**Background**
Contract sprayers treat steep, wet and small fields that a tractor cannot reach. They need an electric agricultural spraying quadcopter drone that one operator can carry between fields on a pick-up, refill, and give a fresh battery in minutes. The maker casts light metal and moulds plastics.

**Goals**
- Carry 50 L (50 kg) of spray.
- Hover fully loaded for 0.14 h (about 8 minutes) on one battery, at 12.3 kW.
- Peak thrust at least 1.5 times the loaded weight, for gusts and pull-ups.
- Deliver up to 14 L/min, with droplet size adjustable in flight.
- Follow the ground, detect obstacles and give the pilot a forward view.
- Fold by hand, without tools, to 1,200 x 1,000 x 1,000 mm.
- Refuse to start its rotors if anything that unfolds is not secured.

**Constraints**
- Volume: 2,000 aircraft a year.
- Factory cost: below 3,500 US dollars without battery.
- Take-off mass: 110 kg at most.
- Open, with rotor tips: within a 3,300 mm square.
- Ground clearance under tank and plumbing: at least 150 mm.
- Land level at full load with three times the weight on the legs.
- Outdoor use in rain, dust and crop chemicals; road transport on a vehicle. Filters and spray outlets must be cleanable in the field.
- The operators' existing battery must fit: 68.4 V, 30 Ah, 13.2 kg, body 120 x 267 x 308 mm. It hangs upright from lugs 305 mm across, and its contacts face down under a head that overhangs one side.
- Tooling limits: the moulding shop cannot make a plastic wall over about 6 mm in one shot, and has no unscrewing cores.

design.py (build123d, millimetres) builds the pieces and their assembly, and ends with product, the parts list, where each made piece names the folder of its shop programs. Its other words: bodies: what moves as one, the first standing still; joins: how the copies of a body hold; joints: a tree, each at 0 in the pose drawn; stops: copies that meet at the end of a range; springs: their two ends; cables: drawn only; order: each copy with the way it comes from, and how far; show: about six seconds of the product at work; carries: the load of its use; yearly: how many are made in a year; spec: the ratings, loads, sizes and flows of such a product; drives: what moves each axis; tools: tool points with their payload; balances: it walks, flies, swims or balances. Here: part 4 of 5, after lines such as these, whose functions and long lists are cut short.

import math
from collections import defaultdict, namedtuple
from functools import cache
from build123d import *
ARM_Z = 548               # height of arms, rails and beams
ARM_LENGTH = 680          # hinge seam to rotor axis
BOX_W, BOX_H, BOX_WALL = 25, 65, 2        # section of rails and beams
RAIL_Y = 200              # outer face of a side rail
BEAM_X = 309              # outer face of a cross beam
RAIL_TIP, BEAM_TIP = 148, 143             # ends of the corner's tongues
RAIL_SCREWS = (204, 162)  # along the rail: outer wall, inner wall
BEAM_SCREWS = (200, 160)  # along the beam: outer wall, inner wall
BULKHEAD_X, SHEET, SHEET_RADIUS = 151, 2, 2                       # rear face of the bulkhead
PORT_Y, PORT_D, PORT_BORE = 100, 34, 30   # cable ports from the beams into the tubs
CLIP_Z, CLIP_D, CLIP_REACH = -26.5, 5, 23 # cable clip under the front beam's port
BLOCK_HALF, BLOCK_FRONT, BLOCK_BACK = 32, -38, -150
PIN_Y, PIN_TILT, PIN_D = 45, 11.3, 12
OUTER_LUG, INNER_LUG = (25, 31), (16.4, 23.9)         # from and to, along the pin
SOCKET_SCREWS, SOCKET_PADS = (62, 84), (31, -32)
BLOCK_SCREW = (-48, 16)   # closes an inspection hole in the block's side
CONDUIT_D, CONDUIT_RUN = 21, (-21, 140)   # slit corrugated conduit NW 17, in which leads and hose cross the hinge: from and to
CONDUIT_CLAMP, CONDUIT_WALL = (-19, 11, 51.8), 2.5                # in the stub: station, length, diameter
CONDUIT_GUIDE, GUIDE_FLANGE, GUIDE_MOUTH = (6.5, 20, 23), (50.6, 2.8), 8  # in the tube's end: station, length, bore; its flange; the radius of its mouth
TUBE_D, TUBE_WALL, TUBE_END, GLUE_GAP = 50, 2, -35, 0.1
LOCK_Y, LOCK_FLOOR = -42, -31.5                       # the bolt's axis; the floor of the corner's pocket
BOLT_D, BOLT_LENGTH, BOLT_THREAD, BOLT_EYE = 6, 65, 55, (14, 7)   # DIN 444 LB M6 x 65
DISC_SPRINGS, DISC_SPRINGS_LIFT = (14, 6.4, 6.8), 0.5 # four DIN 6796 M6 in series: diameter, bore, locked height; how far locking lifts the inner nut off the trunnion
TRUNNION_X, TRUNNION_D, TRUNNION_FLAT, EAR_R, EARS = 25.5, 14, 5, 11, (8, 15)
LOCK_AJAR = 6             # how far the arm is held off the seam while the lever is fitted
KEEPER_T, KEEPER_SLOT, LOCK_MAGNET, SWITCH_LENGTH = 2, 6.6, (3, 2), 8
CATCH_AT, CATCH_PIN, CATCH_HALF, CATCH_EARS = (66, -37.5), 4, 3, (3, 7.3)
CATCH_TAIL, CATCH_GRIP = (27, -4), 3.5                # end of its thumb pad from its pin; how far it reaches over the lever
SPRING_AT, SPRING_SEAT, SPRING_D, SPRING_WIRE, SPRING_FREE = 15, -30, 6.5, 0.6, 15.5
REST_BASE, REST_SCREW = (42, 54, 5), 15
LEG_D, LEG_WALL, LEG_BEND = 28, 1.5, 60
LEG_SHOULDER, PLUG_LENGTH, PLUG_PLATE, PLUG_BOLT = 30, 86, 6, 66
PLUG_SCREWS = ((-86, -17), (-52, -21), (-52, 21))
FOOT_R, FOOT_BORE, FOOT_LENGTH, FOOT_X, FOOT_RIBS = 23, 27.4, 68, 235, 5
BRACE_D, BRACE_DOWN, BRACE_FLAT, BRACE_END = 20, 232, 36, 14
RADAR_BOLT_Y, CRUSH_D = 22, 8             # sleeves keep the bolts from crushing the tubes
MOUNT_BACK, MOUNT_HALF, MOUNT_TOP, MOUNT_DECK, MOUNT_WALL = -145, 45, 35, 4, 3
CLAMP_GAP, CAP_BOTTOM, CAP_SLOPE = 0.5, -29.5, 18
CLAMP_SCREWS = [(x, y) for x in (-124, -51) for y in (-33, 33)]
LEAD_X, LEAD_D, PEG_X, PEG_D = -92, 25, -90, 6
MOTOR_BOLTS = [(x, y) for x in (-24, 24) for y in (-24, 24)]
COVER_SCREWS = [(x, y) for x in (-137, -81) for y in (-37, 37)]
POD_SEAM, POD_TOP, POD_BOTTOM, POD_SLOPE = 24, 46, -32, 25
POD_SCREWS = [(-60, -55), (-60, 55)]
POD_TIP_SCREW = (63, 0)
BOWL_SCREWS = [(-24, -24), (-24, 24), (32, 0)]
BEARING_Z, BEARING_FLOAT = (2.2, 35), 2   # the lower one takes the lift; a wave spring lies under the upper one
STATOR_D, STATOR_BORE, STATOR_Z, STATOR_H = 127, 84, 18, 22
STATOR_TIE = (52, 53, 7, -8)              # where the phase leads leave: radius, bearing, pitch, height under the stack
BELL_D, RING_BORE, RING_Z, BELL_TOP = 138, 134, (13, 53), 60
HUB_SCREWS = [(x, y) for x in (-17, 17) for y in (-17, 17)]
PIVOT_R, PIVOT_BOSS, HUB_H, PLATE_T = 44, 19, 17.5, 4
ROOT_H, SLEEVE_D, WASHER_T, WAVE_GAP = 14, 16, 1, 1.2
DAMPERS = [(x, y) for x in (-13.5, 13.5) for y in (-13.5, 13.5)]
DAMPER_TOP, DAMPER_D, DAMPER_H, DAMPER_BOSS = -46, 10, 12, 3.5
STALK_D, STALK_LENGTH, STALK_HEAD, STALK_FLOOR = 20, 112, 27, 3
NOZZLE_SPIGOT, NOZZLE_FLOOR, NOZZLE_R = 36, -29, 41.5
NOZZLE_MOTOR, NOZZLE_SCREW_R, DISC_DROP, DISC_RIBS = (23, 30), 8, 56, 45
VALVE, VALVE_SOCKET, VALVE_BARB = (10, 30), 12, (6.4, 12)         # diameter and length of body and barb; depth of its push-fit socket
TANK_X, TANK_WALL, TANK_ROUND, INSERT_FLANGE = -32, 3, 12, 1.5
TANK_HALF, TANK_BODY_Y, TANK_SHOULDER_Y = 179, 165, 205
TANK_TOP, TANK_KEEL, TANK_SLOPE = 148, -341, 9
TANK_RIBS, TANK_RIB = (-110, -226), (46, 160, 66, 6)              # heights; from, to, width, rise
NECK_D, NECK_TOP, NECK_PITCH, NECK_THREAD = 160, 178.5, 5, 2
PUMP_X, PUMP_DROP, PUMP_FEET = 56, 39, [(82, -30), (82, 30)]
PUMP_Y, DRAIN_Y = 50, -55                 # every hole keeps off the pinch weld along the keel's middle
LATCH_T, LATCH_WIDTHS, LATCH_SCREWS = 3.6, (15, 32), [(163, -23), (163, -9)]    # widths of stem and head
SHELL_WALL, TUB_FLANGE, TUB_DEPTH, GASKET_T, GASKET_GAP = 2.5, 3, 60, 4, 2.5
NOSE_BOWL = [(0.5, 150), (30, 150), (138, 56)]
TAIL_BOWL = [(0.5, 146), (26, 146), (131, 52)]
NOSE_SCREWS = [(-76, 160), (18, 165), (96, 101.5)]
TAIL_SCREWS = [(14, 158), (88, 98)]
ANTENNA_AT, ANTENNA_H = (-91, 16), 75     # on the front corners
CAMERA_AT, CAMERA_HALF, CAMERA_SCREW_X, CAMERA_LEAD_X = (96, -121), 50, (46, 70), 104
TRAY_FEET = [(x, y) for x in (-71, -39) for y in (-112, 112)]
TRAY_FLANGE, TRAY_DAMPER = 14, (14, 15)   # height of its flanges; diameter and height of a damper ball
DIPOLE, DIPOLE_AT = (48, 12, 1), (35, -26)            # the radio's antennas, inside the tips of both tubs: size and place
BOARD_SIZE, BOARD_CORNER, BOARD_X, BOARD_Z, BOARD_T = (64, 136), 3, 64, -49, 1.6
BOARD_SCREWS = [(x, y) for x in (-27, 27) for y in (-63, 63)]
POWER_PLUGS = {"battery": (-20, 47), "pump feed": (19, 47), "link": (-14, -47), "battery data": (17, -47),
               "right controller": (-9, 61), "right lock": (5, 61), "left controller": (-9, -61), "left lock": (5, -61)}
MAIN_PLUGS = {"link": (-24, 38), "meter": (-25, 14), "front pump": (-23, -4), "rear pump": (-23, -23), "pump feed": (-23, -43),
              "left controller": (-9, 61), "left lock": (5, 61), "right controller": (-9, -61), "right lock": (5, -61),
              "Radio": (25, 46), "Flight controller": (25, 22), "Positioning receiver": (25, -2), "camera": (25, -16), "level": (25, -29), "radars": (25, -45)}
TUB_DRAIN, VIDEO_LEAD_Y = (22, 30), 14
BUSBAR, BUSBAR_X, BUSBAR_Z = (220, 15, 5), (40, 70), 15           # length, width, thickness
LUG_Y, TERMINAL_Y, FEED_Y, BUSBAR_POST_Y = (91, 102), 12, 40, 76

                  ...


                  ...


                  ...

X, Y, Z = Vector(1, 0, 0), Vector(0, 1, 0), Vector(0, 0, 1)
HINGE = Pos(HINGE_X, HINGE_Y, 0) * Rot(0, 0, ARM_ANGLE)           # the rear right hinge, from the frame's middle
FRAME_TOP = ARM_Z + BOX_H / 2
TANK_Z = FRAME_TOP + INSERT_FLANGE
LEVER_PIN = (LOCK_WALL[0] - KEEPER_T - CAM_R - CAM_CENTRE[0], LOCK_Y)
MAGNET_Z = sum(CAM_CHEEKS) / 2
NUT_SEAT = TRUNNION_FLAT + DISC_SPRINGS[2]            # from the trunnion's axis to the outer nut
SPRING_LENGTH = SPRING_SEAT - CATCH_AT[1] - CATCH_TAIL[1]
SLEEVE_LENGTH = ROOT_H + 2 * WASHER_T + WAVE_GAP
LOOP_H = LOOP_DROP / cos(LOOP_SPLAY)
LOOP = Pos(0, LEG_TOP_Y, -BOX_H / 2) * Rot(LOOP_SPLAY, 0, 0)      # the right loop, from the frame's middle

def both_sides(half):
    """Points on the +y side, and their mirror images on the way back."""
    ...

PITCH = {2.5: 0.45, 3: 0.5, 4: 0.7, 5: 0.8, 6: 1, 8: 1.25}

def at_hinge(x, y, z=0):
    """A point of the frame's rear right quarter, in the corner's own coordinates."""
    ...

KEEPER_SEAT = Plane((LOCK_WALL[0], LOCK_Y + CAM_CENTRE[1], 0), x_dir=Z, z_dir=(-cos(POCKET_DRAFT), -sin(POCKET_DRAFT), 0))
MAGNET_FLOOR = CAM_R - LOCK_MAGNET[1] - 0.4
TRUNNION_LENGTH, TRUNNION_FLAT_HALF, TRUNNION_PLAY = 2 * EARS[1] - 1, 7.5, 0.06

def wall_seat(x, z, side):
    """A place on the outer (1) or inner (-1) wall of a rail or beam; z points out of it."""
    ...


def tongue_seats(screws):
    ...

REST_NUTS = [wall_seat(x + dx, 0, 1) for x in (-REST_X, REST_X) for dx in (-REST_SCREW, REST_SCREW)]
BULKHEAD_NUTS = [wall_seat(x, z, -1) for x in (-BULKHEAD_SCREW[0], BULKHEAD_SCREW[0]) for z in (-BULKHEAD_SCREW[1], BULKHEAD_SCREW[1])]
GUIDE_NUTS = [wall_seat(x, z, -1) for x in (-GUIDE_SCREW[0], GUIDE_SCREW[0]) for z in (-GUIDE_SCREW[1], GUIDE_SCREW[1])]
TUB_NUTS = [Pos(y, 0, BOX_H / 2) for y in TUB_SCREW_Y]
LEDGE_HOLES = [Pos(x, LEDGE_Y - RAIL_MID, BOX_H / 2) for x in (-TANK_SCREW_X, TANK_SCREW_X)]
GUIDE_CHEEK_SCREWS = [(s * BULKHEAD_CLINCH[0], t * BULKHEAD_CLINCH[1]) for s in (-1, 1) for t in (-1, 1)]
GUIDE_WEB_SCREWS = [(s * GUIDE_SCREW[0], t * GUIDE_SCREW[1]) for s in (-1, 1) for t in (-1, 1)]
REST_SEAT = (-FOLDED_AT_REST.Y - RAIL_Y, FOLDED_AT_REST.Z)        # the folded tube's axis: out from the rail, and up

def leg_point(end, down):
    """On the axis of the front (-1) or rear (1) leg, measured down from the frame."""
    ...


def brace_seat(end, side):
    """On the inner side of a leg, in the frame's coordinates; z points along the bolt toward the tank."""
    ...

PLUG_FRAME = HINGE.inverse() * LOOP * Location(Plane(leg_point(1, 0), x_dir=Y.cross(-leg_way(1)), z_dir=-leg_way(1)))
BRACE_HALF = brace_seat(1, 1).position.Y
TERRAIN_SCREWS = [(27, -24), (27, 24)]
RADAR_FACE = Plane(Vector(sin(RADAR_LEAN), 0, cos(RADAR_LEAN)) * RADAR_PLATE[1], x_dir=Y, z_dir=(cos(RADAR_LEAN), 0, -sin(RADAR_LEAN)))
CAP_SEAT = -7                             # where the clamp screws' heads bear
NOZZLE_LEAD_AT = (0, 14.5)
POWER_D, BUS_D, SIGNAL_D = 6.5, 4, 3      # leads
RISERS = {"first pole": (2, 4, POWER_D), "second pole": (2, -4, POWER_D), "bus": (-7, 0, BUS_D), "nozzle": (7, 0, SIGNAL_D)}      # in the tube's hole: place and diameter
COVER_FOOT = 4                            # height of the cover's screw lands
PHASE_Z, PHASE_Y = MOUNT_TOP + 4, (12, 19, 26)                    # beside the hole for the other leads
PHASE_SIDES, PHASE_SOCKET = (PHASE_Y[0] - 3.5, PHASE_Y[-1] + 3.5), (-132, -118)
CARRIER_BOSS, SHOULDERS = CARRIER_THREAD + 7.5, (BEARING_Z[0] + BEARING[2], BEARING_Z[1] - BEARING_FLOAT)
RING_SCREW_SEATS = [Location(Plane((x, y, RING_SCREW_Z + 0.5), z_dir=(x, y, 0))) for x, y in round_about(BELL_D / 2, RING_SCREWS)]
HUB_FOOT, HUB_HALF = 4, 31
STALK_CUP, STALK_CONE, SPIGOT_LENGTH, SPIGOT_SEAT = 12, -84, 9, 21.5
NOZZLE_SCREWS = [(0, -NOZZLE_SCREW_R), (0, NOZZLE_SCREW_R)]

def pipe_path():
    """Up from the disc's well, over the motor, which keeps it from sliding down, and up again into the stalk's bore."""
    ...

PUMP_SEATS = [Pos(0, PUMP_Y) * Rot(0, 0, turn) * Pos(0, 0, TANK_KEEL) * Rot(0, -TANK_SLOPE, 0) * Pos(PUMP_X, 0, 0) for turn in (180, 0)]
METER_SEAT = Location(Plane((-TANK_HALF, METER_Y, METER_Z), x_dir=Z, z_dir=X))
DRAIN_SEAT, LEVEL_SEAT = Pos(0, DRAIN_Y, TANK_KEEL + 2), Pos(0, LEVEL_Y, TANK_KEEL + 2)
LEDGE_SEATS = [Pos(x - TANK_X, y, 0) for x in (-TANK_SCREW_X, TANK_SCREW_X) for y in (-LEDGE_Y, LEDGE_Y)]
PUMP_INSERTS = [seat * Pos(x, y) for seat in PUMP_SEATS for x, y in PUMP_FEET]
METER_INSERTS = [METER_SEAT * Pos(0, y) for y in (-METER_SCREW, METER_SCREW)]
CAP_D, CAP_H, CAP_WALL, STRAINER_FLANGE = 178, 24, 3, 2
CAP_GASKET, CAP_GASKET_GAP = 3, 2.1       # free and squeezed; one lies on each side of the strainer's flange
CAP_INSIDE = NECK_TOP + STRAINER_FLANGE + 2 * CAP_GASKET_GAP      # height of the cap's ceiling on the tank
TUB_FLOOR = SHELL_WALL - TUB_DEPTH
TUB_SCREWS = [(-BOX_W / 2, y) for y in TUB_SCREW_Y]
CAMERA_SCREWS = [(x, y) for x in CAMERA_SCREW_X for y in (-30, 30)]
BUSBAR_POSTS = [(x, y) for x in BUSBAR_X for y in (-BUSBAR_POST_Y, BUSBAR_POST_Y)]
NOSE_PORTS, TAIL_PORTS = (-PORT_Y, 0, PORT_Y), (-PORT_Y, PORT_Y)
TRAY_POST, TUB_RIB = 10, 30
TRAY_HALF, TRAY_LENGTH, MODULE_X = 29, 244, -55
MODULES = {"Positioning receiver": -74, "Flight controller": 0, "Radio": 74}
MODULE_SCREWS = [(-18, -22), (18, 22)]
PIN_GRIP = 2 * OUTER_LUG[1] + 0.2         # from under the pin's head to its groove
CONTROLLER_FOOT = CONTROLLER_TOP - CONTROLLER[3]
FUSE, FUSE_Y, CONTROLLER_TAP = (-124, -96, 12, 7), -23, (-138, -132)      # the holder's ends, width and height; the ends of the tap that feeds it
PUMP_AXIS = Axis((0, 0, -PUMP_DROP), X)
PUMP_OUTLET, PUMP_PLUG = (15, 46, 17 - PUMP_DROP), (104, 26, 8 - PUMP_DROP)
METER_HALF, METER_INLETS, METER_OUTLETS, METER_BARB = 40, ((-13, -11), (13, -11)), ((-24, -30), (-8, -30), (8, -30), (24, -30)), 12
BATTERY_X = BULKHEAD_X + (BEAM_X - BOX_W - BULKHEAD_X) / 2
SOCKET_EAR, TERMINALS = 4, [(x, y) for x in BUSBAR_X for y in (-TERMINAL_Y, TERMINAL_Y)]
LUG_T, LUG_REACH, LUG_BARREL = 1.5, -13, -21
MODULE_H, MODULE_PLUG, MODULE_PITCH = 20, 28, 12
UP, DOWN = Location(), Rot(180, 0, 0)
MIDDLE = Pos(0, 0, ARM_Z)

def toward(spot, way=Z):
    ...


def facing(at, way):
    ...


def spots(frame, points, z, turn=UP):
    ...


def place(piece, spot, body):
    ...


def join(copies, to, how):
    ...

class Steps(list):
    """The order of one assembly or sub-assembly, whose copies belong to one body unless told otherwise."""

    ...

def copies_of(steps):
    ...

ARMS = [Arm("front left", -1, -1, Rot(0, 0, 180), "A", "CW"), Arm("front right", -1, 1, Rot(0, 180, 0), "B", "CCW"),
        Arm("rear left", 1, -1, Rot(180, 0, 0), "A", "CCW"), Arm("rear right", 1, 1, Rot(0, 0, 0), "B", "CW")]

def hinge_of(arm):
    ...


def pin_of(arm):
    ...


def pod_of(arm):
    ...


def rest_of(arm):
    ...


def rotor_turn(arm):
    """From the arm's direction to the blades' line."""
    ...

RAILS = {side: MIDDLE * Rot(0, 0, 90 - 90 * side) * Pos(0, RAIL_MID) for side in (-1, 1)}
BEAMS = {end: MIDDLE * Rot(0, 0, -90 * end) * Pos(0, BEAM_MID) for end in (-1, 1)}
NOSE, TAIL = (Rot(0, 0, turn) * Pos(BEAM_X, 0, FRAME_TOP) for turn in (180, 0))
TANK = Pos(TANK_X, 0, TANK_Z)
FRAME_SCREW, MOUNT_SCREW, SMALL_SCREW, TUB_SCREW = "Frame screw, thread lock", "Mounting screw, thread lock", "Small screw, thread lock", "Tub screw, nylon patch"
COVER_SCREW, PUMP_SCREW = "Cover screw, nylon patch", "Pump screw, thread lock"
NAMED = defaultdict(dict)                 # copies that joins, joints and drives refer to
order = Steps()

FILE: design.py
def build_frame():
    for end in (-1, 1):
        steps, beam = Steps(), BEAMS[end]
        copy = steps.put("Cross beam", beam)
        join(steps.put("Rivet nut", [beam * seat for seat in TUB_NUTS + GUIDE_NUTS]), copy, "crimp")
        if end < 0:
            join(steps.put("Port grommet", beam * wall_seat(0, 0, -1), travel=14), copy, "press")
            join(steps.put("Cable clip", beam * wall_seat(0, CLIP_Z, -1), travel=14), copy, "snap")
        for arm in (arm for arm in ARMS if arm.sx == end):
            hinge = hinge_of(arm)
            corner = steps.put("Corner " + arm.hand, hinge, at_hinge(0, 1) - at_hinge(0, 0), 85)
            # Every tongue is bonded into its box with structural epoxy; the screws hold it while that cures, and stay as a second load path
            join(corner, copy, "glue")
            # The switch is sealed into its thread, flush with the pocket's floor
            join(steps.put("Lock switch", hinge * facing((LEVER_PIN[0], LOCK_FLOOR, MAGNET_Z if arm.hand == "A" else -MAGNET_Z), -Y), travel=30), corner, "glue")
            keeper = steps.put("Lock keeper", hinge * Location(KEEPER_SEAT), -Y, 25)
            join(keeper, corner, "glue")
            join(steps.put("Conduit clamp", hinge * facing((CONDUIT_CLAMP[0], 0, 0), X), travel=45), corner, "press")
            steps.put(FRAME_SCREW, hinge * facing((BLOCK_SCREW[0], BLOCK_HALF, BLOCK_SCREW[1] if arm.hand == "A" else -BLOCK_SCREW[1]), Y), travel=14)
            NAMED[arm.name] |= {"corner": corner, "keeper": keeper}
        steps.put(FRAME_SCREW, [beam * seat for seat in tongue_seats(BEAM_SCREWS)], travel=20)
        order.group("front beam" if end < 0 else "rear beam", steps, end * X, 95)
        for side, rail in RAILS.items() if end < 0 else ():
            steps = Steps()
            copy = NAMED["rail"][side] = steps.put("Side rail", rail)
            join(steps.put("Rivet nut", [rail * seat for seat in REST_NUTS + [seat for seat in BULKHEAD_NUTS if seat.position.X * side > 0]]), copy, "crimp")
            join(steps.put("Rail sleeve", [rail * Pos(0, 0, -BOX_H) * seat for seat in LEDGE_HOLES], -Z, 70), copy, "glue")
            order.group("left rail" if side < 0 else "right rail", steps, X, 95)
    for arm in ARMS:
        join(NAMED[arm.name]["corner"], NAMED["rail"][arm.sy], "glue")
    order.put(FRAME_SCREW, [rail * seat for rail in RAILS.values() for seat in tongue_seats(RAIL_SCREWS)], travel=20)

    # Battery bay
    steps, bulkhead = Steps(), MIDDLE * Pos(BULKHEAD_X, 0)
    copy = steps.put("Bulkhead", bulkhead)
    join(steps.put("Clinch nut", [bulkhead * facing((-SHEET, y, z), -X) for y, z in GUIDE_CHEEK_SCREWS + LATCH_SCREWS], travel=10), copy, "press")
    order.group("bulkhead", steps, Z, 80)
    order.put(MOUNT_SCREW, [rail * seat * Pos(0, 0, SHEET) for side, rail in RAILS.items() for seat in BULKHEAD_NUTS if seat.position.X * side > 0], travel=20)
    for x, way, screw, screws in ((BULKHEAD_X, 1, "Guide screw, thread lock", GUIDE_CHEEK_SCREWS), (BEAM_X - BOX_W, -1, MOUNT_SCREW, GUIDE_WEB_SCREWS)):
        guide = MIDDLE * Location(Plane((x, 0, 0), x_dir=way * Y, z_dir=way * X))
        order.put("Battery guide", guide, Y, 80)
        order.put(screw, spots(guide, screws, 3), travel=45)
        if way > 0:
            order.put("Battery latch", guide, Y, 110)
            order.put(screw, spots(guide, LATCH_SCREWS, 3), travel=14)

    # Arm rests: the upper ones for the front arms, the lower ones for the rear arms
    for arm in ARMS:
        rest = rest_of(arm)
        copy = order.put("Arm rest", rest, X, 20)
        order.put("Rest screw, thread lock", [rest * facing((REST_BASE[2], 0, z), X) for z in (-REST_SCREW, REST_SCREW)], travel=20)
        strap = order.put("Rest strap", rest * Pos(*REST_SEAT), travel=25, body=arm.name + " strap")
        join(strap, copy, "press")
        NAMED[arm.name] |= {"rest": copy, "strap": strap}


def build_landing_gear():
    plug = Plane(HINGE * PLUG_FRAME)
    mirrored = Location(Plane((-plug.origin.X, plug.origin.Y, plug.origin.Z), x_dir=(plug.x_dir.X, -plug.x_dir.Y, -plug.x_dir.Z), z_dir=(-plug.z_dir.X, plug.z_dir.Y, plug.z_dir.Z)))
    for side in (-1, 1):
        steps, turn = Steps(), MIDDLE * Rot(0, 0, 90 - 90 * side)
        loop = steps.put("Landing loop", turn * LOOP)
        for end in (1, -1):
            join(steps.put("Foot", turn * LOOP * facing((end * FOOT_X, 0, -LOOP_H), X), along=loop), loop, "press")
        for end, piece, spot in ((1, "Leg plug A", Location(plug)), (-1, "Leg plug B", mirrored)):
            # The plug is bonded into the leg with structural epoxy; its bolt holds it while that cures, and stays as a second load path
            join(steps.put(piece, turn * spot, travel=70), loop, "glue")
            steps.put("Plug bolt", turn * LOOP * facing(leg_point(end, PLUG_BOLT) + Y * LEG_D / 2, Y))
            steps.put("Leg nut", turn * LOOP * facing(leg_point(end, PLUG_BOLT) - Y * LEG_D / 2, -Y), travel=20)
        order.group("left skid" if side < 0 else "right skid", steps, -Z, 40)
    for arm in ARMS:
        below = -1 if toward(hinge_of(arm)).Z > 0 else 1
        order.put(MOUNT_SCREW, spots(hinge_of(arm), PLUG_SCREWS, below * (BOX_H / 2 + PLUG_PLATE), DOWN if below < 0 else UP), travel=16)
        # A corner serves either way up: screws close the same holes in its top
        order.put(FRAME_SCREW, spots(hinge_of(arm), PLUG_SCREWS, -below * BOX_H / 2, UP if below < 0 else DOWN), travel=14)
    for end in (-1, 1):
        seats = [MIDDLE * brace_seat(end, side) for side in (-1, 1)]
        brace = seats[0] * Pos(BRACE_HALF, 0, LEG_WALL)
        order.put("Leg sleeve", [seat * DOWN for seat in seats], -Z, 32)
        order.put("Leg brace", brace, travel=30)
        order.put("Leg bolt", [seat * Pos(0, 0, -LEG_D) * DOWN for seat in seats])
        order.put("Leg nut", [seat * Pos(0, 0, 2 * LEG_WALL) for seat in seats], travel=20)


FRONT_BRACE = MIDDLE * brace_seat(-1, -1) * Pos(BRACE_HALF, 0, LEG_WALL)
RADAR = FRONT_BRACE * Pos(0, 0, -BRACE_D / 2 - SHEET)
RADAR_BRACKET = RADAR * Location(RADAR_FACE).inverse()


def build_radars():
    steps, bolts = Steps(), [(-RADAR_BOLT_Y, 0), (RADAR_BOLT_Y, 0)]
    order.put("Brace sleeve", spots(FRONT_BRACE, bolts, -BRACE_D / 2), -Z, 25)
    steps.put("Radar bracket", RADAR_BRACKET)
    steps.put("Terrain radar", RADAR_BRACKET, -Z, 20)
    steps.put(COVER_SCREW, spots(RADAR_BRACKET, TERRAIN_SCREWS, SHEET), travel=14)
    order.group("terrain radar", steps, -X, 60)
    order.put("Forward radar", RADAR, -Z, 30)
    order.put("Radar bolt, thread lock", spots(FRONT_BRACE, bolts, BRACE_D / 2))


def motor_of(arm):
    return pod_of(arm) * Pos(0, 0, MOUNT_TOP)


def bell_of(arm):
    return motor_of(arm) * Rot(0, 0, rotor_turn(arm))


def build_motor(arm):
    rotor, motor, bell = arm.name + " rotor", motor_of(arm), bell_of(arm)
    steps, turning = Steps(arm.name + " arm"), Steps(rotor)
    carrier = steps.put("Stator carrier", motor)
    lower = steps.unit(("Bearing outer ring", motor * Pos(0, 0, BEARING_Z[0])), ("Bearing inner ring", motor * Pos(0, 0, BEARING_Z[0])), rotor, -Z, 20)
    steps.put("Bearing spacer", motor * Pos(0, 0, SHOULDERS[0]), body=rotor)
    steps.put("Bearing wave spring", motor * Pos(0, 0, SHOULDERS[1]), travel=20)
    steps.unit(("Bearing outer ring", motor * Pos(0, 0, BEARING_Z[1])), ("Bearing inner ring", motor * Pos(0, 0, BEARING_Z[1])), rotor, Z, 20)
    stator = steps.put("Stator", motor * Pos(0, 0, STATOR_Z), travel=55)
    join(lower[0], carrier, "press")
    join(stator, carrier, "glue")
    hub = turning.put("Motor bell", bell)
    join(turning.put("Motor shaft", bell, travel=75), hub, "press")
    magnets = turning.put("Magnet ring", bell, -Z, 20)
    turning.put("Ring screw, thread lock", [bell * seat for seat in RING_SCREW_SEATS], travel=14)
    steps.group(arm.name + " bell", turning, Z, 65)
    steps.put("Shaft nut, thread lock", motor * Pos(0, 0, BEARING_Z[0]) * DOWN, travel=15, body=rotor)
    NAMED[arm.name]["motor"] = [stator, magnets]
    return steps


def stalk_of(arm):
    return pod_of(arm) * Pos(0, 0, DAMPER_TOP - DAMPER_H - DAMPER_BOSS)


def nozzle_of(arm):
    return stalk_of(arm) * Pos(0, 0, -STALK_LENGTH)


def valve_of(arm):
    return nozzle_of(arm) * Pos(pipe_path() @ 1 + Z * (VALVE[1] - VALVE_SOCKET))


def build_nozzle(arm):
    steps, disc, shell, screw = Steps(arm.name + " arm"), arm.name + " disc", nozzle_of(arm), "Nozzle screw, thread lock"
    floor = shell * Pos(0, 0, NOZZLE_FLOOR)
    copy = steps.put("Nozzle shell", shell)
    join(steps.put("Shaft seal", floor), copy, "press")
    NAMED[arm.name]["nozzle"] = steps.unit(("Nozzle motor", floor), ("Nozzle motor shaft", floor), disc, Z, 70)
    steps.put(screw, spots(floor, NOZZLE_SCREWS, -3, DOWN), travel=16)
    pipe = steps.put("Feed pipe", shell, travel=55)
    join(pipe, copy, "glue")
    # The valve's push-fit collet grips the pipe
    join(steps.put("Anti-drip valve", valve_of(arm), travel=15), pipe, "press")
    steps.put("Hose clamp", valve_of(arm), travel=15)
    steps.put("Nozzle disc", shell * Pos(0, 0, -DISC_DROP), -Z, 25, disc)
    steps.put(screw, shell * Pos(0, 0, -DISC_DROP) * DOWN, travel=14, body=disc)
    return steps


def build_arm(arm):
    pod, hinge, pin, body = pod_of(arm), hinge_of(arm), pin_of(arm), arm.name + " arm"
    steps, head, case = Steps(body), Steps(body), Steps(body)
    socket = steps.put("Arm socket " + arm.hand, hinge)
    join(steps.put("Hinge bush", [pin * turn * Pos(0, 0, INNER_LUG[1]) for turn in (UP, DOWN)], travel=15), socket, "press")
    tube = steps.put("Arm tube", pod, X, 100)
    join(tube, socket, "glue")
    join(steps.put("Conduit guide", hinge * facing((CONDUIT_GUIDE[0], 0, 0), X), -Z, 50), tube, "glue")
    join(steps.put("Tube grommet", pod * Pos(LEAD_X, 0), travel=15), tube, "press")
    # Two screws end in the tube's wall as pegs, and leave its bore clear for the leads
    steps.put("Tube screw, thread lock", [hinge * facing((x, SOCKET_PADS[0], 0), Y) for x in SOCKET_SCREWS], travel=14)

    head.put("Motor mount", pod)
    head.put("Pod collar", pod)
    head.group(arm.name + " motor", build_motor(arm), Z, 30)
    head.put("Motor bolt, thread lock", spots(pod, MOTOR_BOLTS, MOUNT_TOP - MOUNT_DECK - 2, DOWN), travel=55)
    cover = case.put("Controller cover", pod)
    controller = case.put("Motor controller", pod, -Z, 35)
    join(controller, cover, "glue")
    join(case.put("Nozzle fuse", pod, -Z, 15), controller, "glue")
    head.group(arm.name + " controller", case, Z, 45)
    head.put("Controller screw, thread lock", spots(pod, COVER_SCREWS, MOUNT_TOP + COVER_FOOT))
    steps.group(arm.name + " head", head, Z, 40)

    cap = Steps(body)
    stalk = cap.put("Nozzle stalk", stalk_of(arm))
    # Knurled inserts, here and in nose and tail, are melted in
    join(cap.put("Damper insert", spots(stalk_of(arm), DAMPERS, DAMPER_BOSS), travel=20), stalk, "press")
    cap.put("Damper", spots(stalk_of(arm), DAMPERS, DAMPER_BOSS, DOWN), -Z, 20)
    boat = cap.put("Mount cap", pod)
    join(cap.put("Lead grommet", pod * Pos(*NOZZLE_LEAD_AT, CAP_BOTTOM + MOUNT_WALL), travel=10), boat, "press")
    cap.put(SMALL_SCREW, spots(pod, DAMPERS, DAMPER_TOP + 3), travel=60)
    join(cap.put("Hose grommet", pod * Pos(0, 0, CAP_BOTTOM + MOUNT_WALL), travel=10), boat, "press")
    steps.group(arm.name + " cap", cap, -Z, 40)
    steps.put("Clamp screw, thread lock", spots(pod, CLAMP_SCREWS, CAP_SEAT, DOWN), travel=50)
    steps.put("Pod bowl", pod, -Z, 210)
    steps.put(SMALL_SCREW, spots(pod, BOWL_SCREWS, POD_BOTTOM, DOWN), travel=14)
    steps.put("Pod screw", [*spots(pod, POD_SCREWS, POD_SEAM + 3), pod * Pos(*POD_TIP_SCREW, POD_SEAM - 3) * DOWN], travel=70)
    steps.group(arm.name + " nozzle", build_nozzle(arm), -Z, 75)
    steps.put(SMALL_SCREW, [nozzle_of(arm) * facing((0, s * SPIGOT_SEAT, SPIGOT_LENGTH / 2), s * Y) for s in (-1, 1)], travel=16)
    order.group(body, steps, toward(pin, X), 40)
    NAMED[arm.name] |= {"socket": socket, "tube": tube}
    build_lock(arm, steps)

    upright = pin if toward(pin).Z > 0 else pin * DOWN
    head = upright * Pos(0, 0, OUTER_LUG[1])
    order.put("Hinge pin", head, travel=85)
    order.put("Hinge clip", head * Pos(0, 0, -PIN_GRIP - 1.2) * Rot(0, 0, -90 * toward(pin).Z / toward(upright).Z), -X, 25)


def build_lock(arm, arm_steps):
    """The outer nut is set so that the lever closes with about 80 N at its tip. The disc springs then pull with 3.3 kN, which presses the seam's pads together with 9.6 kN."""
    hinge, name, named = hinge_of(arm), arm.name, NAMED[arm.name]
    lever, catch, trunnion = (hinge * Pos(*at) for at in (LEVER_PIN, CATCH_AT, (TRUNNION_X, LOCK_Y)))
    inner, flat, outer = (trunnion * Location(Plane((x, 0, 0), x_dir=Z, z_dir=X * x)) for x in (-TRUNNION_FLAT - DISC_SPRINGS_LIFT, TRUNNION_FLAT, NUT_SEAT))
    barrel = order.put("Lock trunnion", trunnion * Pos(0, 0, -TRUNNION_LENGTH / 2), travel=35, body=name + " bolt")
    spring = order.put("Lock spring", catch * facing((SPRING_AT, CATCH_TAIL[1] + SPRING_LENGTH, 0), -Y), travel=15, body=name + " arm")
    hook = order.put("Lock catch", catch, -Y, 25, name + " catch")
    pivot = order.put("Catch pin", catch * Pos(0, 0, -7), travel=22, body=name + " arm")
    join(pivot, named["socket"], "press")
    steps = Steps(name + " lever")
    handle = steps.put("Lock lever", lever)
    join(steps.put("Lock magnet", [lever * facing((0, MAGNET_FLOOR, z), Y) for z in (-MAGNET_Z, MAGNET_Z)], travel=10), handle, "glue")
    bolt = steps.put("Lock bolt", lever, Y, 20, name + " bolt")
    join(steps.put("Lock dowel", lever * Pos(0, 0, -10), travel=25), handle, "press")
    steps.put("Lock nut, thread lock", inner, -Z, 28, name + " bolt")
    # The arm, not yet pinned, is held ajar while the bolt goes into its trunnion, which floats along its axis
    ajar = toward(pin_of(arm), X) * LOCK_AJAR / cos(PIN_TILT)
    aside = {copy: tuple(ajar) for copy in [*copies_of(arm_steps), spring, hook, pivot]} | {barrel: tuple(toward(hinge, X) * LOCK_AJAR)}
    back = LEVER_PIN[0] + BOLT_LENGTH - TRUNNION_X + TRUNNION_FLAT - LOCK_AJAR + 0.5
    order.extend([{"group": name + " lever", "steps": steps}, {"put": [f"@{name} lever"], "path": [tuple(toward(hinge, -X) * back), tuple(toward(hinge, -Y) * 30)], "aside": aside}])
    order.put("Disc springs", flat, travel=14, body=name + " bolt")
    named["nut"] = order.put("Lock nut, thread lock", outer, travel=14, body=name + " bolt")
    named |= {"spring": spring, "lever": handle, "bolt": bolt, "catch": hook}


def pivots_of(arm):
    return [bell_of(arm) * Rot(0, 0, turn) * Pos(PIVOT_R, 0, BELL_TOP + HUB_H) for turn in (0, 180)]


def build_rotor(arm):
    rotor, hub, pivots = arm.name + " rotor", bell_of(arm) * Pos(0, 0, BELL_TOP), pivots_of(arm)
    clamp = order.put("Blade clamp", hub, body=rotor)
    order.put("Hub screw, thread lock", spots(hub, HUB_SCREWS, HUB_FOOT), body=rotor)
    order.put("Blade sleeve", pivots, body=rotor)
    order.put("Friction washer", pivots, body=rotor)
    blades = []
    for k, pivot in enumerate(pivots, 1):
        steps, root = Steps(f"{arm.name} blade {k}"), pivot * Pos(0, 0, WASHER_T)
        core = steps.put("Root core " + arm.spin, root)
        blades.append(steps.put("Blade " + arm.spin, root))
        join(blades[-1], core, "overmould")
        order.group(steps.body, steps, toward(root, Z), 25)
    washers = order.put("Friction washer", [pivot * Pos(0, 0, WASHER_T + ROOT_H) for pivot in pivots], body=rotor)
    order.put("Wave washer", [pivot * Pos(0, 0, 2 * WASHER_T + ROOT_H) for pivot in pivots], body=rotor)
    plate = order.put("Clamp plate", hub * Pos(0, 0, HUB_H + SLEEVE_LENGTH), body=rotor)
    order.put("Blade bolt, thread lock", [pivot * Pos(0, 0, SLEEVE_LENGTH + PLATE_T) for pivot in pivots], body=rotor)
    NAMED[arm.name] |= {"blades": blades, "washers": washers, "clamp": clamp, "plate": plate}


def build_tank():
    for side in RAILS:
        join(order.put("Ledge pad", Pos(0, 0, FRAME_TOP) if side > 0 else Pos(0, 0, TANK_Z) * DOWN, side * Z, 10), NAMED["rail"][side], "glue")
    steps = Steps()
    tank = steps.put("Tank", TANK)
    join(steps.put("Tank nut", [TANK * seat for seat in LEDGE_SEATS + PUMP_INSERTS + METER_INSERTS], -Z, 22), tank, "crimp")
    grommets = steps.put("Inlet grommet", [TANK * seat for seat in (*PUMP_SEATS, DRAIN_SEAT, LEVEL_SEAT)], -Z, 12)
    join(grommets, tank, "press")
    join(steps.put("Drain cock", TANK * DRAIN_SEAT, -Z, 14), grommets[-2], "press")
    join(steps.put("Level switch", TANK * LEVEL_SEAT, -Z, 35), grommets[-1], "press")
    for end, seat in zip(("Front", "Rear"), PUMP_SEATS):
        shaft = TANK * seat * facing(PUMP_AXIS.position, X)
        NAMED[end]["pump"] = steps.unit((end + " pump", TANK * seat), ("Pump impeller", shaft), end.lower() + " impeller", toward(seat, -Z), 20)
        steps.put(PUMP_SCREW, spots(TANK * seat, PUMP_FEET, -INSERT_FLANGE - 4, DOWN), travel=24)
        # The filter goes in, and comes out for cleaning, through the neck
        copy = place("Suction filter", TANK * seat * Pos(0, 0, 8), "frame")
        steps.append({"put": [copy], "path": [tuple(toward(seat) * 14), (0, -PUMP_Y, 0), (0, 0, NECK_TOP - TANK_KEEL)]})
        join(copy, NAMED[end]["pump"][0], "press")
    order.group("tank", steps, Z, 430)
    order.put("Tank bolt, thread lock", [TANK * seat * Pos(0, 0, -INSERT_FLANGE - BOX_H) * DOWN for seat in LEDGE_SEATS], travel=90)
    order.put("Flow meter", TANK * METER_SEAT, -Z, 20)
    order.put(PUMP_SCREW, [TANK * seat * Pos(0, 0, -INSERT_FLANGE - 4) * DOWN for seat in METER_INSERTS], travel=24)
    basket, flange = Steps(), TANK * Pos(0, 0, NECK_TOP + CAP_GASKET_GAP)
    copy = basket.put("Strainer", flange)
    gasket = basket.put("Cap gasket", flange * Pos(0, 0, -CAP_GASKET), -Z, 80)
    join(gasket, copy, "press")
    # The basket only rests in the neck until the cap squeezes both gaskets
    join(gasket, tank, "rests")
    order.group("strainer", basket, Z, 80)
    cap, ceiling = Steps("cap"), TANK * Pos(0, 0, CAP_INSIDE)
    copy = cap.put("Tank cap", ceiling)
    join(cap.put("Cap gasket", ceiling * Pos(0, 0, -CAP_GASKET), -Z, 30), copy, "press")
    join(cap.put("Vent valve", ceiling * Pos(0, 0, CAP_WALL), travel=12), copy, "press")
    order.group("cap", cap, Z, 30)
    order[-1] |= {"lead": NECK_PITCH, "at": tuple(TANK.position)}


def board_of(frame):
    return frame * Pos(BOARD_X, 0, BOARD_Z)


TRAY_Z = TRAY_POST + TRAY_DAMPER[1]
TRAY = NOSE * Pos(0, 0, TRAY_Z)
CAMERA = NOSE * Pos(CAMERA_AT[0], 0, CAMERA_AT[1])
BAR_TOP = BUSBAR_Z + BUSBAR[2]
LUGS, FEED_LUGS = [(x, s * y) for x in BUSBAR_X for s in (-1, 1) for y in LUG_Y], [(x, FEED_Y) for x in BUSBAR_X]


def dipole_of(end):
    """Upright on the inside of a tub's tip, on the aircraft's right; z points into the tub. Whichever way the aircraft heads, one of the two lies clear of tank and battery."""
    (frame, bowl), (y, z) = (NOSE, NOSE_BOWL) if end < 0 else (TAIL, TAIL_BOWL), DIPOLE_AT
    return frame * Pos(bowl[-1][0] - SHELL_WALL - (TUB_FLANGE - z) * tan(1), end * y, z) * Rot(0, -89, 0)


def open_end(name, frame, ports, board):
    """The tub on its beam, with its sealed ports, a one-way drain in its floor, an antenna of the radio, and its board."""
    tub = order.put(name + " tub", frame, travel=70)
    join(order.put("Radio antenna", dipole_of(-1 if frame is NOSE else 1), travel=10), tub, "glue")
    for port in [frame * facing((4.2, y, -BOX_H / 2), X) for y in ports]:
        grommet = order.put("Port grommet", port, travel=14)
        join(grommet, tub, "press")
        join(order.put("Port bung", port, travel=8), grommet, "press")
    join(order.put("Vent valve", frame * Pos(*TUB_DRAIN, TUB_FLOOR), travel=12), tub, "snap")
    order.put(board, board_of(frame), travel=70)
    order.put("Board screw", spots(board_of(frame), BOARD_SCREWS, BOARD_T), travel=14)
    return tub


def close_end(name, frame, screws, tub):
    # Gaskets and ledge pads are self-adhesive
    join(order.put(name + " gasket", frame * Pos(0, 0, TUB_FLANGE), travel=60), tub, "glue")
    steps = Steps()
    cover = steps.put(name + " cover", frame)
    join(steps.put("Cover insert", spots(frame, both_sides(screws), TUB_FLANGE, DOWN), travel=14), cover, "press")
    order.group(name.lower() + " cover", steps, Z, 110)
    order.put(COVER_SCREW, spots(frame, both_sides(screws), 0, DOWN), travel=16)


def build_nose():
    tub = open_end("Nose", NOSE, NOSE_PORTS, "Main board")
    order.put(TUB_SCREW, spots(NOSE, TUB_SCREWS, TUB_FLANGE), travel=16)
    join(order.put("Damper insert", spots(NOSE, TRAY_FEET, TRAY_POST), travel=12), tub, "press")
    order.put("Tray damper", spots(NOSE, TRAY_FEET, TRAY_POST, DOWN), -Z, 12)
    steps = Steps()
    steps.put("Avionics tray", TRAY)
    for module, y in MODULES.items():
        steps.put(module, TRAY * Pos(MODULE_X, y, SHEET), travel=15)
        steps.put(SMALL_SCREW, spots(TRAY * Pos(MODULE_X, y), MODULE_SCREWS, 0, DOWN), travel=14)
    order.group("avionics", steps, Z, 20)
    order.put(SMALL_SCREW, spots(TRAY, TRAY_FEET, SHEET), travel=14)
    join(order.put("Lead grommet", spots(NOSE, [(CAMERA_LEAD_X, 0), (CAMERA_LEAD_X, VIDEO_LEAD_Y)], TUB_FLOOR), travel=10), tub, "press")
    order.put("Camera bracket", NOSE * Pos(0, 0, -TUB_DEPTH), -Z, 20)
    order.put("Bracket screw", spots(NOSE, CAMERA_SCREWS, -TUB_DEPTH - SHEET, DOWN), travel=16)
    order.put("Camera", CAMERA, X, 40)
    order.put(COVER_SCREW, [CAMERA * facing((0, s * (CAMERA_HALF + SHEET), 0), s * Y) for s in (-1, 1)], travel=16)
    for arm in ARMS[:2]:
        order.put("Antenna", Pos(0, 0, BOX_H / 2) * Pos((hinge_of(arm) * Pos(*ANTENNA_AT)).position), travel=14)
    close_end("Nose", NOSE, NOSE_SCREWS, tub)


def build_tail():
    tub = open_end("Tail", TAIL, TAIL_PORTS, "Power board")
    socket = order.put("Battery socket", TAIL, travel=20)
    join(order.put("Socket seal", TAIL, travel=10), socket, "press")
    order.put(TUB_SCREW, spots(TAIL, TUB_SCREWS[::3], TUB_FLANGE), travel=16)
    order.put("Socket screw, nylon patch", spots(TAIL, TUB_SCREWS[1:3], TUB_FLANGE + SOCKET_EAR), travel=24)
    order.put("Busbar", [TAIL * Pos(x, 0, BUSBAR_Z) for x in BUSBAR_X], travel=20)
    order.put(COVER_SCREW, spots(TAIL, TERMINALS, BAR_TOP), travel=16)
    order.put("Busbar screw", spots(TAIL, BUSBAR_POSTS, BAR_TOP), travel=22)
    order.put("Ring lug", spots(TAIL, LUGS, BAR_TOP), travel=30)
    order.put("Feed lug", spots(TAIL, FEED_LUGS, BAR_TOP), travel=30)
    order.put("Lug screw, nylon patch", spots(TAIL, LUGS + FEED_LUGS, BAR_TOP + LUG_T), travel=14)
    close_end("Tail", TAIL, TAIL_SCREWS, tub)


build_frame()
build_landing_gear()
build_radars()
for each in ARMS:
    build_arm(each)
build_tank()
build_nose()
build_tail()
for each in ARMS:
    build_rotor(each)
order.put("Battery", Pos(BATTERY_X, 0, FRAME_TOP), travel=280)
join("Battery latch-1", "Battery-1", "snap")


# ---------------------------------------------------------------- Leads and hoses
#
# Rails
#   68.4 V, 180 A in loaded hover and 400 A at peak: battery (management board, electronic switch, fuse), socket, two busbars.
#     Rotor motors (43 A in hover, 100 A at peak): a pair of 8 AWG leads from the bars to each motor controller; the stator's three flying leads (160 A at peak) plug into it.
#     Nozzle motors (1.5 A, driver built in): tapped off the motor controller's supply in their pod, each behind its own 3.15 A fuse, which breaks 1500 A.
#     Power board: a pair of 14 AWG leads from the bars, to five separate fuses that each break 1500 A: one for each pump and each converter.
#     Pumps (2.2 A, driver built in): a 5 A fuse each on the power board, the four-core pump feed, the main board and a lead each.
#   12 V flight, 0.45 A of 1 A: first converter, link lead, main board. Only the flight controller and the receiver.
#   12 V service, 0.5 A of 1 A: second converter. Radio, 3.3 V for the main board, and the lock switches, each behind a resistor. Through a diode it stands in for the flight rail.
#   12 V payload, 0.95 A of 1 A: third converter. Camera and lamps, both radars, flow meter, level sensor.
# Signals
#   The flight CAN bus (500 kbit/s, which bears the arms' stubs) joins flight controller, receiver, radio and the four motor controllers; each of those also has its own PWM wire. The motors are sensorless and have no brakes; their controllers hold them to 2600 rpm, below the blades' flutter.
#   The payload CAN bus joins flight controller, main board, pumps, meter, radars and, through the socket's data pins, the battery (charge, cells, current, temperature).
#   The main board sets the discs' speed by one PWM output, which reaches each nozzle behind its own resistor, as the fifth core of the arm's signal lead.
#   The four lock switches, the level sensor and a divider on the busbars' voltage go to inputs of the main board.
#   The two posts go to the receiver. The dipoles in nose and tail, and the camera's Ethernet lead, go straight to the radio.
# Stop
#   The remote's stop command stops all drives, and an open arm lock keeps them from starting; the battery's button opens its switch and cuts every rail.
# Spray
#   Tank, two 50-mesh suction filters, two pumps (8 L/min each against the hoses), flow meter, four anti-drip valves, feed pipes, discs. A disc takes 4 L/min at 6000 rpm, or 2 L/min at 12000 rpm.
#   An arm's 8 x 6 hose runs in one piece from the meter down through the stalk, and is clamped on the valve. With its two screws out, a nozzle is drawn
#   down 75 mm on the slack of hose and lead, and brings valve and clamp into the open.
# Ends
#   Leads end in keyed, latching plugs, and hoses under the nuts of screw-down barbs; these are not drawn

CABLES = []
LINK_D, PHASE_D, FEED_D = 6, 5, 5
PUMP_HOSE, ARM_HOSE = 12, 8
COIL_R, COIL_TURNS, COIL_RUN, COIL_LEAD = 18, 4, (203, 492), 28
PHASE_LOOPS = [(-14, 55, -12), (-17, 60, -18), (-20, 66, -24)]    # in the bowl: where each phase lead comes up again, and how deep it hangs
PLUS, MINUS, HOSE = "red rubber", "black rubber", "#303030 plastic"


def lay(d, finish, *runs):
    """A lead through corner points, with each corner rounded to 3.1 diameters; a run is (body, points)."""
    points = [(body, Vector(point)) for body, run in runs for point in run]
    ways = [(b[1] - a[1]).normalized() for a, b in zip(points, points[1:])]
    marks = [(*points[0], ways[0])]
    for (body, corner), before, after in zip(points[1:], ways, ways[1:]):
        reach = 3.1 * d * tan(before.get_angle(after) / 2)
        marks += [(body, corner - before * reach, before), (body, corner + after * reach, after)]
    marks.append((*points[-1], ways[-1]))
    marks = [mark for mark, last in zip(marks, [None, *marks]) if not last or (mark[1] - last[1]).length > 0.5]
    CABLES.append({"d": d, "finish": finish, "through": [[body, tuple(at), tuple(way)] for body, at, way in marks]})


def on(frame, *points):
    return [(frame * Pos(point)).position for point in points]


def quarter(sx, sy, *points):
    """Points given outward from the frame's middle, in one of its quarters."""
    return [Vector(sx * x, sy * y, ARM_Z + z) for x, y, z in points]


def along(arm, lane, *stations):
    """Points in an arm, from its seam; a lane is (toward the pin, up)."""
    return quarter(arm.sx, arm.sy, *on(HINGE, *[(x, *lane) for x in stations]))


def plug(frame, plugs, name, rise=27):
    """Up from a socket on a board."""
    return on(board_of(frame), (*plugs[name], BOARD_T), (*plugs[name], BOARD_T + rise))


def end_of(sx):
    return (NOSE, MAIN_PLUGS) if sx < 0 else (TAIL, POWER_PLUGS)


def to_beam(sx, sy, start, y, z, lane):
    """From a point in a tub, through its side port, and outward along a lane in the beam."""
    return quarter(sx, sy, (min(sx * start.X, BEAM_X + 48), y, z), (lane, y, z))


def round_corner(sx, sy, beam, rail, z):
    """From a lane in a beam, round the end of its inner wall, to a lane in the rail."""
    return quarter(sx, sy, (beam, beam - 89, z), (260, beam - 89, z), (228, rail, z))


def past_sleeves(sy, z):
    """From front to rear along a rail's outer wall, above or below the power leads, and clear of the tank's screws."""
    half = [(190, LINK_LANE + 1.5, z), (152, RAIL_LANE, z)]
    return quarter(-1, sy, *half) + quarter(1, sy, *half[::-1])


def into_arm(arm, lane, source):
    """The place in a corner where a lead, coming along a "beam" or "rail" lane, meets its lane in the arm."""
    (kind, at, *_), (a, b) = source, on(HINGE, (0, *lane), (1, *lane))
    return along(arm, lane, (at - a.X) / (b.X - a.X) if kind == "beam" else (at - a.Y) / (b.Y - a.Y))


def over_hinge(arm, lane, before, after):
    """The two runs that meet between the conduit's clamp and its guide."""
    return [("frame", before + along(arm, lane, sum(CONDUIT_CLAMP[:2]))), (arm.name + " arm", along(arm, lane, CONDUIT_GUIDE[0] + GUIDE_MOUTH) + after)]

def through_arm(arm, lane, source, ending):
    """From the corner to the pod. Folding draws 106 mm of conduit out of the tube, and unfolding pushes it back; behind it the lead lies in a loose coil with 170 mm of slack."""
    (start, end), corners, first = COIL_RUN, 6 * COIL_TURNS - 2, math.degrees(math.atan2(lane[1], lane[0]))
    stations = [start - COIL_LEAD, *[start + (end - start) * k / corners for k in range(corners + 1)], end + COIL_LEAD]
    coil = [along(arm, (COIL_R * cos(first + 60 * k), COIL_R * sin(first + 60 * k)), x)[0] for k, x in enumerate(stations)]
    entry = into_arm(arm, lane, source) if source[0] == "rail" else quarter(arm.sx, arm.sy, (source[1], BEAM_SCREWS[0] - 4, source[2])) + along(arm, lane, BLOCK_FRONT - 2)
    return over_hinge(arm, lane, entry, along(arm, lane, CONDUIT_RUN[1] + 5) + coil + ending)


OUTER_LANE, INNER_LANE, RAIL_LANE, LINK_LANE = BEAM_X - 13, BEAM_X - 19.5, RAIL_Y - 10.3, RAIL_Y - 19
PIPE_END = pipe_path() @ 1


def riser(arm, name, z):
    """Up through the tube's grommet to the controller."""
    x, y, _ = RISERS[name]
    return on(pod_of(arm), (LEAD_X + x, y, z), (LEAD_X + x, y, CONTROLLER_FOOT))


def wire_arm(arm):
    sx, sy, body, pod, side = arm.sx, arm.sy, arm.name + " arm", pod_of(arm), arm.name.split()[1]
    frame, plugs = end_of(sx)
    lay(CONDUIT_D, HOSE, *over_hinge(arm, (0, 0), along(arm, (0, 0), CONDUIT_RUN[0]), along(arm, (0, 0), CONDUIT_RUN[1])))
    for bar, finish, up, pole in zip(BUSBAR_X, (PLUS, MINUS), (-1, 1), ("first pole", "second pole")[::-sy]):
        y, z = (LUG_Y[0], 10 * up) if sx < 0 else (LUG_Y[1], 3.4 * up)
        lug = on(TAIL, (bar + LUG_REACH, sy * y, BAR_TOP + LUG_BARREL))
        start = lug + quarter(1, sy, (lug[0].X, y, z), (OUTER_LANE, PORT_Y + 2 + sx, z))
        start += round_corner(1, sy, OUTER_LANE, RAIL_LANE, z) if sx < 0 else []
        ending = on(pod, (LEAD_X - 35, 2.5 * RISERS[pole][1], 6 * up - 2)) + riser(arm, pole, 0)
        lay(POWER_D, finish, ("frame", start), *through_arm(arm, (-1.9 * sx, 4.6 * up), ("rail", RAIL_LANE) if sx < 0 else ("beam", OUTER_LANE, z), ending))
    start = plug(frame, plugs, side + " controller")
    lay(BUS_D, MINUS, ("frame", start + to_beam(sx, sy, start[1], PORT_Y - 8, 4, INNER_LANE)), *through_arm(arm, (-6.3 * sx, 0), ("beam", INNER_LANE, 4), along(arm, (-13 * sx, 14), ARM_LENGTH + LEAD_X - 35) + riser(arm, "bus", 10)))
    start, up = plug(frame, plugs, side + " lock"), -sx * MAGNET_Z
    ending = into_arm(arm, (-13, 0), ("beam", INNER_LANE)) + along(arm, (-13, up), LEVER_PIN[0]) + along(arm, (LOCK_FLOOR + SWITCH_LENGTH, up), LEVER_PIN[0])
    lay(SIGNAL_D, MINUS, ("frame", start + to_beam(sx, sy, start[1], PORT_Y - 9, 0, INNER_LANE) + ending))

    # In the pod
    r, bearing, pitch, foot = STATOR_TIE
    for k, (y, (x_up, y_up, deep)) in enumerate(zip(PHASE_Y, PHASE_LOOPS)):
        down = on(pod * Rot(0, 0, bearing), *[(r, pitch * (1 - k), z) for z in (MOUNT_TOP + STATOR_Z + foot, deep)])
        lay(PHASE_D, MINUS, (body, down + on(pod, (x_up, y_up, deep), (x_up, y_up, PHASE_Z), (-56 - 2 * k, y, PHASE_Z), (PHASE_SOCKET[0] + 2, y, PHASE_Z))))
    drop, (_, hole), z = LEAD_X + RISERS["nozzle"][0], NOZZLE_LEAD_AT, CONTROLLER_FOOT - FUSE[3] / 2
    lay(SIGNAL_D, MINUS, (body, on(pod, (CONTROLLER_TAP[1], FUSE_Y, z), (FUSE[0], FUSE_Y, z))))
    lead = on(pod, (FUSE[1], FUSE_Y, z), (drop, FUSE_Y, z), (drop, 0, z), (drop, 0, 10), (TUBE_END, -12, 10), (-10, -26, 10), (30, -20, 10), (30, hole, 10), (0, hole, 10), (0, hole, -40), (-5.3, 0, -52))
    lay(SIGNAL_D, MINUS, (body, lead + on(nozzle_of(arm), (-5.3, 0, NOZZLE_FLOOR + NOZZLE_MOTOR[1]))))

    # Spray hose from the flow meter: the rear ones go on through the side rails
    y, depth = METER_OUTLETS[{(-1, -1): 0, (1, -1): 1, (-1, 1): 2, (1, 1): 3}[sx, sy]]
    outlet, z = on(TANK * METER_SEAT, (METER_HALF + METER_BARB, y, depth))[0], 2 * sx + 4 * sy - 2
    start = [outlet, Vector(outlet.X, outlet.Y, ARM_Z + z), Vector(outlet.X, -6 * sy, ARM_Z + z)] + quarter(-1, sy, (OUTER_LANE, -6, z))
    start += round_corner(-1, sy, OUTER_LANE, LINK_LANE + 2, z) + past_sleeves(sy, -17.5) if sx > 0 else []
    ending = along(arm, (10 * sx, -15), ARM_LENGTH + LEAD_X - 35) + on(pod, (LEAD_X + 6, 0, -12), (TUBE_END - 12, 0, 0), (0, 0, 0), (0, 0, -45), (PIPE_END.X, 0, -80)) + on(valve_of(arm), (0, 0, 1))
    lay(ARM_HOSE, HOSE, ("frame", start), *through_arm(arm, (4.3 * sx, 0), ("rail", LINK_LANE + 2) if sx > 0 else ("beam", OUTER_LANE, z), ending))


def to_main_board(name, x, y):
    """From the room in front of the tank, through the middle of the front beam, to a socket."""
    return [Vector(at, y, ARM_Z + 8) for at in (x, -BEAM_X - 9)] + plug(NOSE, MAIN_PLUGS, name)[::-1]


def wire_body():
    for bar, finish, pad in zip(BUSBAR_X, (PLUS, MINUS), (-2.5, 2.5)):
        lug, (x, y) = bar + LUG_REACH, POWER_PLUGS["battery"]
        lay(BUS_D, finish, ("frame", on(TAIL, (lug, FEED_Y, BAR_TOP + LUG_BARREL), (lug, FEED_Y, -10), (BOARD_X + x + pad, y, -41), (BOARD_X + x + pad, y, BOARD_Z + BOARD_T))))
    start = plug(TAIL, POWER_PLUGS, "battery data")
    lay(BUS_D, MINUS, ("frame", start + on(TAIL, (BUSBAR_X[1], -TERMINAL_Y, BOARD_Z + BOARD_T + 27), (BUSBAR_X[1], -TERMINAL_Y, TUB_FLANGE))))
    for name, sy, d in (("link", -1, LINK_D), ("pump feed", 1, FEED_D)):
        rear, front = plug(TAIL, POWER_PLUGS, name), plug(NOSE, MAIN_PLUGS, name)
        run = [to_beam(sx, sy, start[1], PORT_Y - 7, -7, INNER_LANE) + round_corner(sx, sy, INNER_LANE, LINK_LANE, -8) for sx, start in ((1, rear), (-1, front))]
        lay(d, MINUS, ("frame", rear + run[0] + past_sleeves(sy, 17)[::-1] + run[1][::-1] + front[::-1]))

    # Nose
    for module, y in MODULES.items():
        socket = (MODULE_X + MODULE_PLUG, y + MODULE_PITCH / 2 * (module == "Radio"), SHEET + MODULE_H / 2)
        start = plug(NOSE, MAIN_PLUGS, module, TRAY_Z + socket[2] - BOARD_Z - BOARD_T)
        lay(BUS_D, MINUS, ("frame", start + on(TRAY, (socket[0] + 22, *socket[1:]), socket)))
    for arm in ARMS[:2]:
        socket = (MODULE_X + MODULE_PLUG, MODULES["Positioning receiver"] - arm.sy * MODULE_PITCH, SHEET + MODULE_H / 2)
        start = on(TRAY, socket, (16, *socket[1:]))
        start += [Vector(start[1].X, start[1].Y, ARM_Z + 11)] * (arm.sy < 0)
        ending = quarter(-1, arm.sy, (INNER_LANE, 200, 11)) + along(arm, (ANTENNA_AT[1], 11), ANTENNA_AT[0]) + along(arm, (ANTENNA_AT[1], BOX_H / 2 - 7), ANTENNA_AT[0])
        lay(SIGNAL_D, MINUS, ("frame", start + to_beam(-1, arm.sy, start[1], PORT_Y - 4, 11, INNER_LANE) + ending))
    start = plug(NOSE, MAIN_PLUGS, "camera")
    lay(SIGNAL_D, MINUS, ("frame", start + on(NOSE, (CAMERA_LEAD_X + 6, 0, BOARD_Z + BOARD_T + 27), (CAMERA_LEAD_X, 0, -45), (CAMERA_LEAD_X, 0, CAMERA_AT[1] + 16))))
    socket = (MODULE_X + MODULE_PLUG, MODULES["Radio"] - MODULE_PITCH / 2, SHEET + MODULE_H / 2)
    rise = on(NOSE, *[(CAMERA_LEAD_X, VIDEO_LEAD_Y, z) for z in (CAMERA_AT[1] + 16, TRAY_Z + socket[2] - 8)])
    lay(SIGNAL_D, MINUS, ("frame", rise + on(TRAY, (socket[0] + 22, *socket[1:]), socket)))

    # The radio's coaxial leads: to the nose's tip, and through the right rail to the tail's
    front, rear = (on(TRAY, *[(x, MODULES["Radio"] + end * 1.5 * MODULE_PITCH, socket[2]) for x in (socket[0], 16)]) for end in (-1, 1))
    tips = [on(dipole_of(end), (0, 0, 18), (0, 0, 4)) for end in (-1, 1)]
    lay(SIGNAL_D, MINUS, ("frame", front + [Vector(tips[0][0].X, tips[0][0].Y, FRAME_TOP + 4)] + tips[0]))
    run = [quarter(sx, 1, (BEAM_X + 16, y, z), (OUTER_LANE + 7, y, z), (OUTER_LANE + 4, BEAM_TIP - 16, 18), (OUTER_LANE, RAIL_Y, 18), (260, RAIL_Y, 18), (228, RAIL_LANE + 2.5, 19), (190, RAIL_LANE + 2.5, 20))
           for sx, y, z in ((-1, PORT_Y + 4, 8), (1, PORT_Y - 9, 9))]
    lay(SIGNAL_D, MINUS, ("frame", rear + run[0] + run[1][::-1] + on(TAIL, (20, 60, -13), (80, 55, -13)) + tips[1]))

    # Radars: along the front brace, up the inner side of the right leg, and in at the back of its corner
    start, (terrain, forward) = plug(NOSE, MAIN_PLUGS, "radars"), (on(RADAR_BRACKET, (26, 35, -10))[0], on(RADAR, (42, -22, -39))[0])
    corner = quarter(-1, 1, (INNER_LANE, 200, -13), (262, 200, -13), (255, 158, -13), (255, 158, -50))
    down = on(MIDDLE * LOOP, *[leg_point(-1, drop) - Y * (LEG_D / 2 + 3) for drop in (80, BRACE_DOWN - 18)])
    ending = [Vector(down[1].X + 32, 80, down[1].Z), terrain + Vector(8, 25, 0), terrain + X * 8]
    lay(BUS_D, MINUS, ("frame", start + to_beam(-1, 1, start[1], PORT_Y + 6, -9, INNER_LANE) + corner + down + ending))
    lay(SIGNAL_D, MINUS, ("frame", [terrain, terrain + Y * 22, forward + Y * 15, forward]))

    # Tank: leads and hoses run on its right side and front wall
    clip, flank = BOX_W + CLIP_REACH - BEAM_X, TANK_BODY_Y + TANK_RIB[3]
    for k, (end, seat) in enumerate(zip(("front", "rear"), PUMP_SEATS)):
        socket, outlet = on(TANK * seat, *[(x, y if k else -y, z) for x, y, z in (PUMP_PLUG, PUMP_OUTLET)])
        x, y, high = clip, 6 * k - 3, ARM_Z - 60 - 8 * k
        lay(FEED_D, MINUS, ("frame", [socket, Vector(socket.X, flank + 4, socket.Z), Vector(socket.X, flank + 4, high), Vector(x, flank + 4, high), Vector(x, y, high)] + to_main_board(end + " pump", x, y)))
        across, depth = METER_INLETS[k]
        inlet, lane, high = on(TANK * METER_SEAT, (-METER_HALF - METER_BARB, across, depth))[0], flank + 14 + 13 * k, 322 - 14 * k
        lay(PUMP_HOSE, HOSE, ("frame", [outlet, Vector(outlet.X, lane, outlet.Z), Vector(outlet.X, lane, high), Vector(inlet.X - 13 * k, lane, high), Vector(inlet.X, inlet.Y, high), inlet]))
    sensor = on(TANK * LEVEL_SEAT, (0, 5, -9))[0]
    run = [sensor, Vector(sensor.X, flank + 4, sensor.Z), Vector(sensor.X, flank + 4, ARM_Z - 76), Vector(clip, flank + 4, ARM_Z - 76), Vector(clip, -9, ARM_Z - 76)]
    lay(SIGNAL_D, MINUS, ("frame", run + to_main_board("level", clip, -9)))
    meter = on(TANK * METER_SEAT, (20, 38, -25))[0]
    lay(BUS_D, MINUS, ("frame", [meter, Vector(meter.X, 9, meter.Z)] + to_main_board("meter", meter.X, 9)))


for each in ARMS:
    wire_arm(each)
wire_body()


# ---------------------------------------------------------------- Materials and bought parts

A380, NYLON, SHEET_ALLOY, STAINLESS, HARD_STAINLESS = "aluminium A380", "PA6-GF30", "aluminium 5052-H32", "stainless steel 303", "stainless steel 420"
BLACK, MOULDED, RUBBER = "#252525 paint", "#262626 plastic", "black rubber"
RED, GREY, BRIGHT = "#e51c1c plastic", "#5c5c5c plastic", "stainless steel"
# The arm rests and their straps are TPU of 64 Shore D; the gaskets are closed-cell EPDM foam
MADE = {
    "Side rail": ("aluminium 6061-T6", BLACK), "Cross beam": ("aluminium 6061-T6", BLACK), "Corner A": (A380, BLACK), "Corner B": (A380, BLACK),
    "Bulkhead": (SHEET_ALLOY, BLACK), "Battery guide": (NYLON, MOULDED), "Arm rest": ("TPU", MOULDED), "Landing loop": ("aluminium 6061-T6", BLACK),
    "Leg plug A": (A380, BLACK), "Leg plug B": (A380, BLACK), "Leg brace": ("aluminium 6061-T6", BLACK),
    "Leg sleeve": ("aluminium 6061-T6", "aluminium"), "Brace sleeve": ("aluminium 6061-T6", "aluminium"), "Foot": ("rubber EPDM", RUBBER),
    "Radar bracket": (SHEET_ALLOY, BLACK), "Arm socket A": (A380, BLACK), "Arm socket B": (A380, BLACK), "Lock lever": (HARD_STAINLESS, "blackened steel"),
    "Lock keeper": (HARD_STAINLESS, BRIGHT), "Lock catch": (NYLON, MOULDED), "Rest strap": ("TPU", MOULDED), "Battery latch": (NYLON, MOULDED), "Rail sleeve": ("aluminium 6061-T6", "aluminium"),
    "Lock trunnion": (STAINLESS, BRIGHT), "Lock spring": ("stainless steel 304", BRIGHT), "Motor mount": (A380, BLACK), "Mount cap": (A380, BLACK),
    "Controller cover": (A380, BLACK), "Pod bowl": (NYLON, MOULDED), "Pod collar": (NYLON, MOULDED), "Stator carrier": (A380, BLACK),
    "Motor bell": (A380, BLACK), "Motor shaft": (STAINLESS, BRIGHT), "Bearing spacer": ("aluminium 6061-T6", "aluminium"), "Blade clamp": (A380, BLACK),
    "Clamp plate": (SHEET_ALLOY, BLACK), "Blade sleeve": (STAINLESS, BRIGHT), "Blade CW": (NYLON, GREY), "Blade CCW": (NYLON, GREY),
    "Root core CW": (NYLON, GREY), "Root core CCW": (NYLON, GREY),
    "Nozzle stalk": (NYLON, MOULDED), "Nozzle shell": (A380, BLACK), "Feed pipe": ("stainless steel 316", BRIGHT),
    "Nozzle disc": ("acetal (POM)", MOULDED), "Tank": ("HDPE", "#a2a2a2 plastic"), "Ledge pad": ("rubber EPDM", RUBBER), "Tank cap": ("PP", MOULDED),
    "Cap gasket": ("foam", RUBBER), "Strainer": ("PP", "#a2a2a2 plastic"), "Nose cover": ("PC-ABS", RED), "Nose tub": ("PC-ABS", RED),
    "Nose gasket": ("foam", RUBBER), "Tail cover": ("PC-ABS", RED), "Tail tub": ("PC-ABS", RED), "Tail gasket": ("foam", RUBBER),
    "Avionics tray": (SHEET_ALLOY, BLACK), "Camera bracket": (SHEET_ALLOY, BLACK), "Busbar": ("copper", "tin"), "Main board": ("FR4", "green"),
    "Power board": ("FR4", "green"), "Conduit clamp": ("TPU", MOULDED), "Conduit guide": ("PA6", MOULDED), "Tube grommet": ("rubber EPDM", RUBBER),
}


def thread(d, start, end, male=False, pitch=0):
    return {"male": male, "d": d, "pitch": pitch or PITCH[d], "from": tuple(start), "to": tuple(end)}


def tapped_holes(d, points, z0, z1):
    return [thread(d, (x, y, z0), (x, y, z1)) for x, y in points]


def unit(name, grams, material="PA6-GF30", finish=MOULDED, threads=()):
    return {"bought": name, "grams": grams, "material": material, "finish": finish, **({"threads": list(threads)} if threads else {})}


PUMP = "brushless motor with driver and magnet-coupled impeller pump, 68 V 150 W 12 L/min"
NOZZLE_DRIVE = "brushless outrunner motor 1818 in a case, with sensorless driver, 68 V 80 W 12000 rpm"
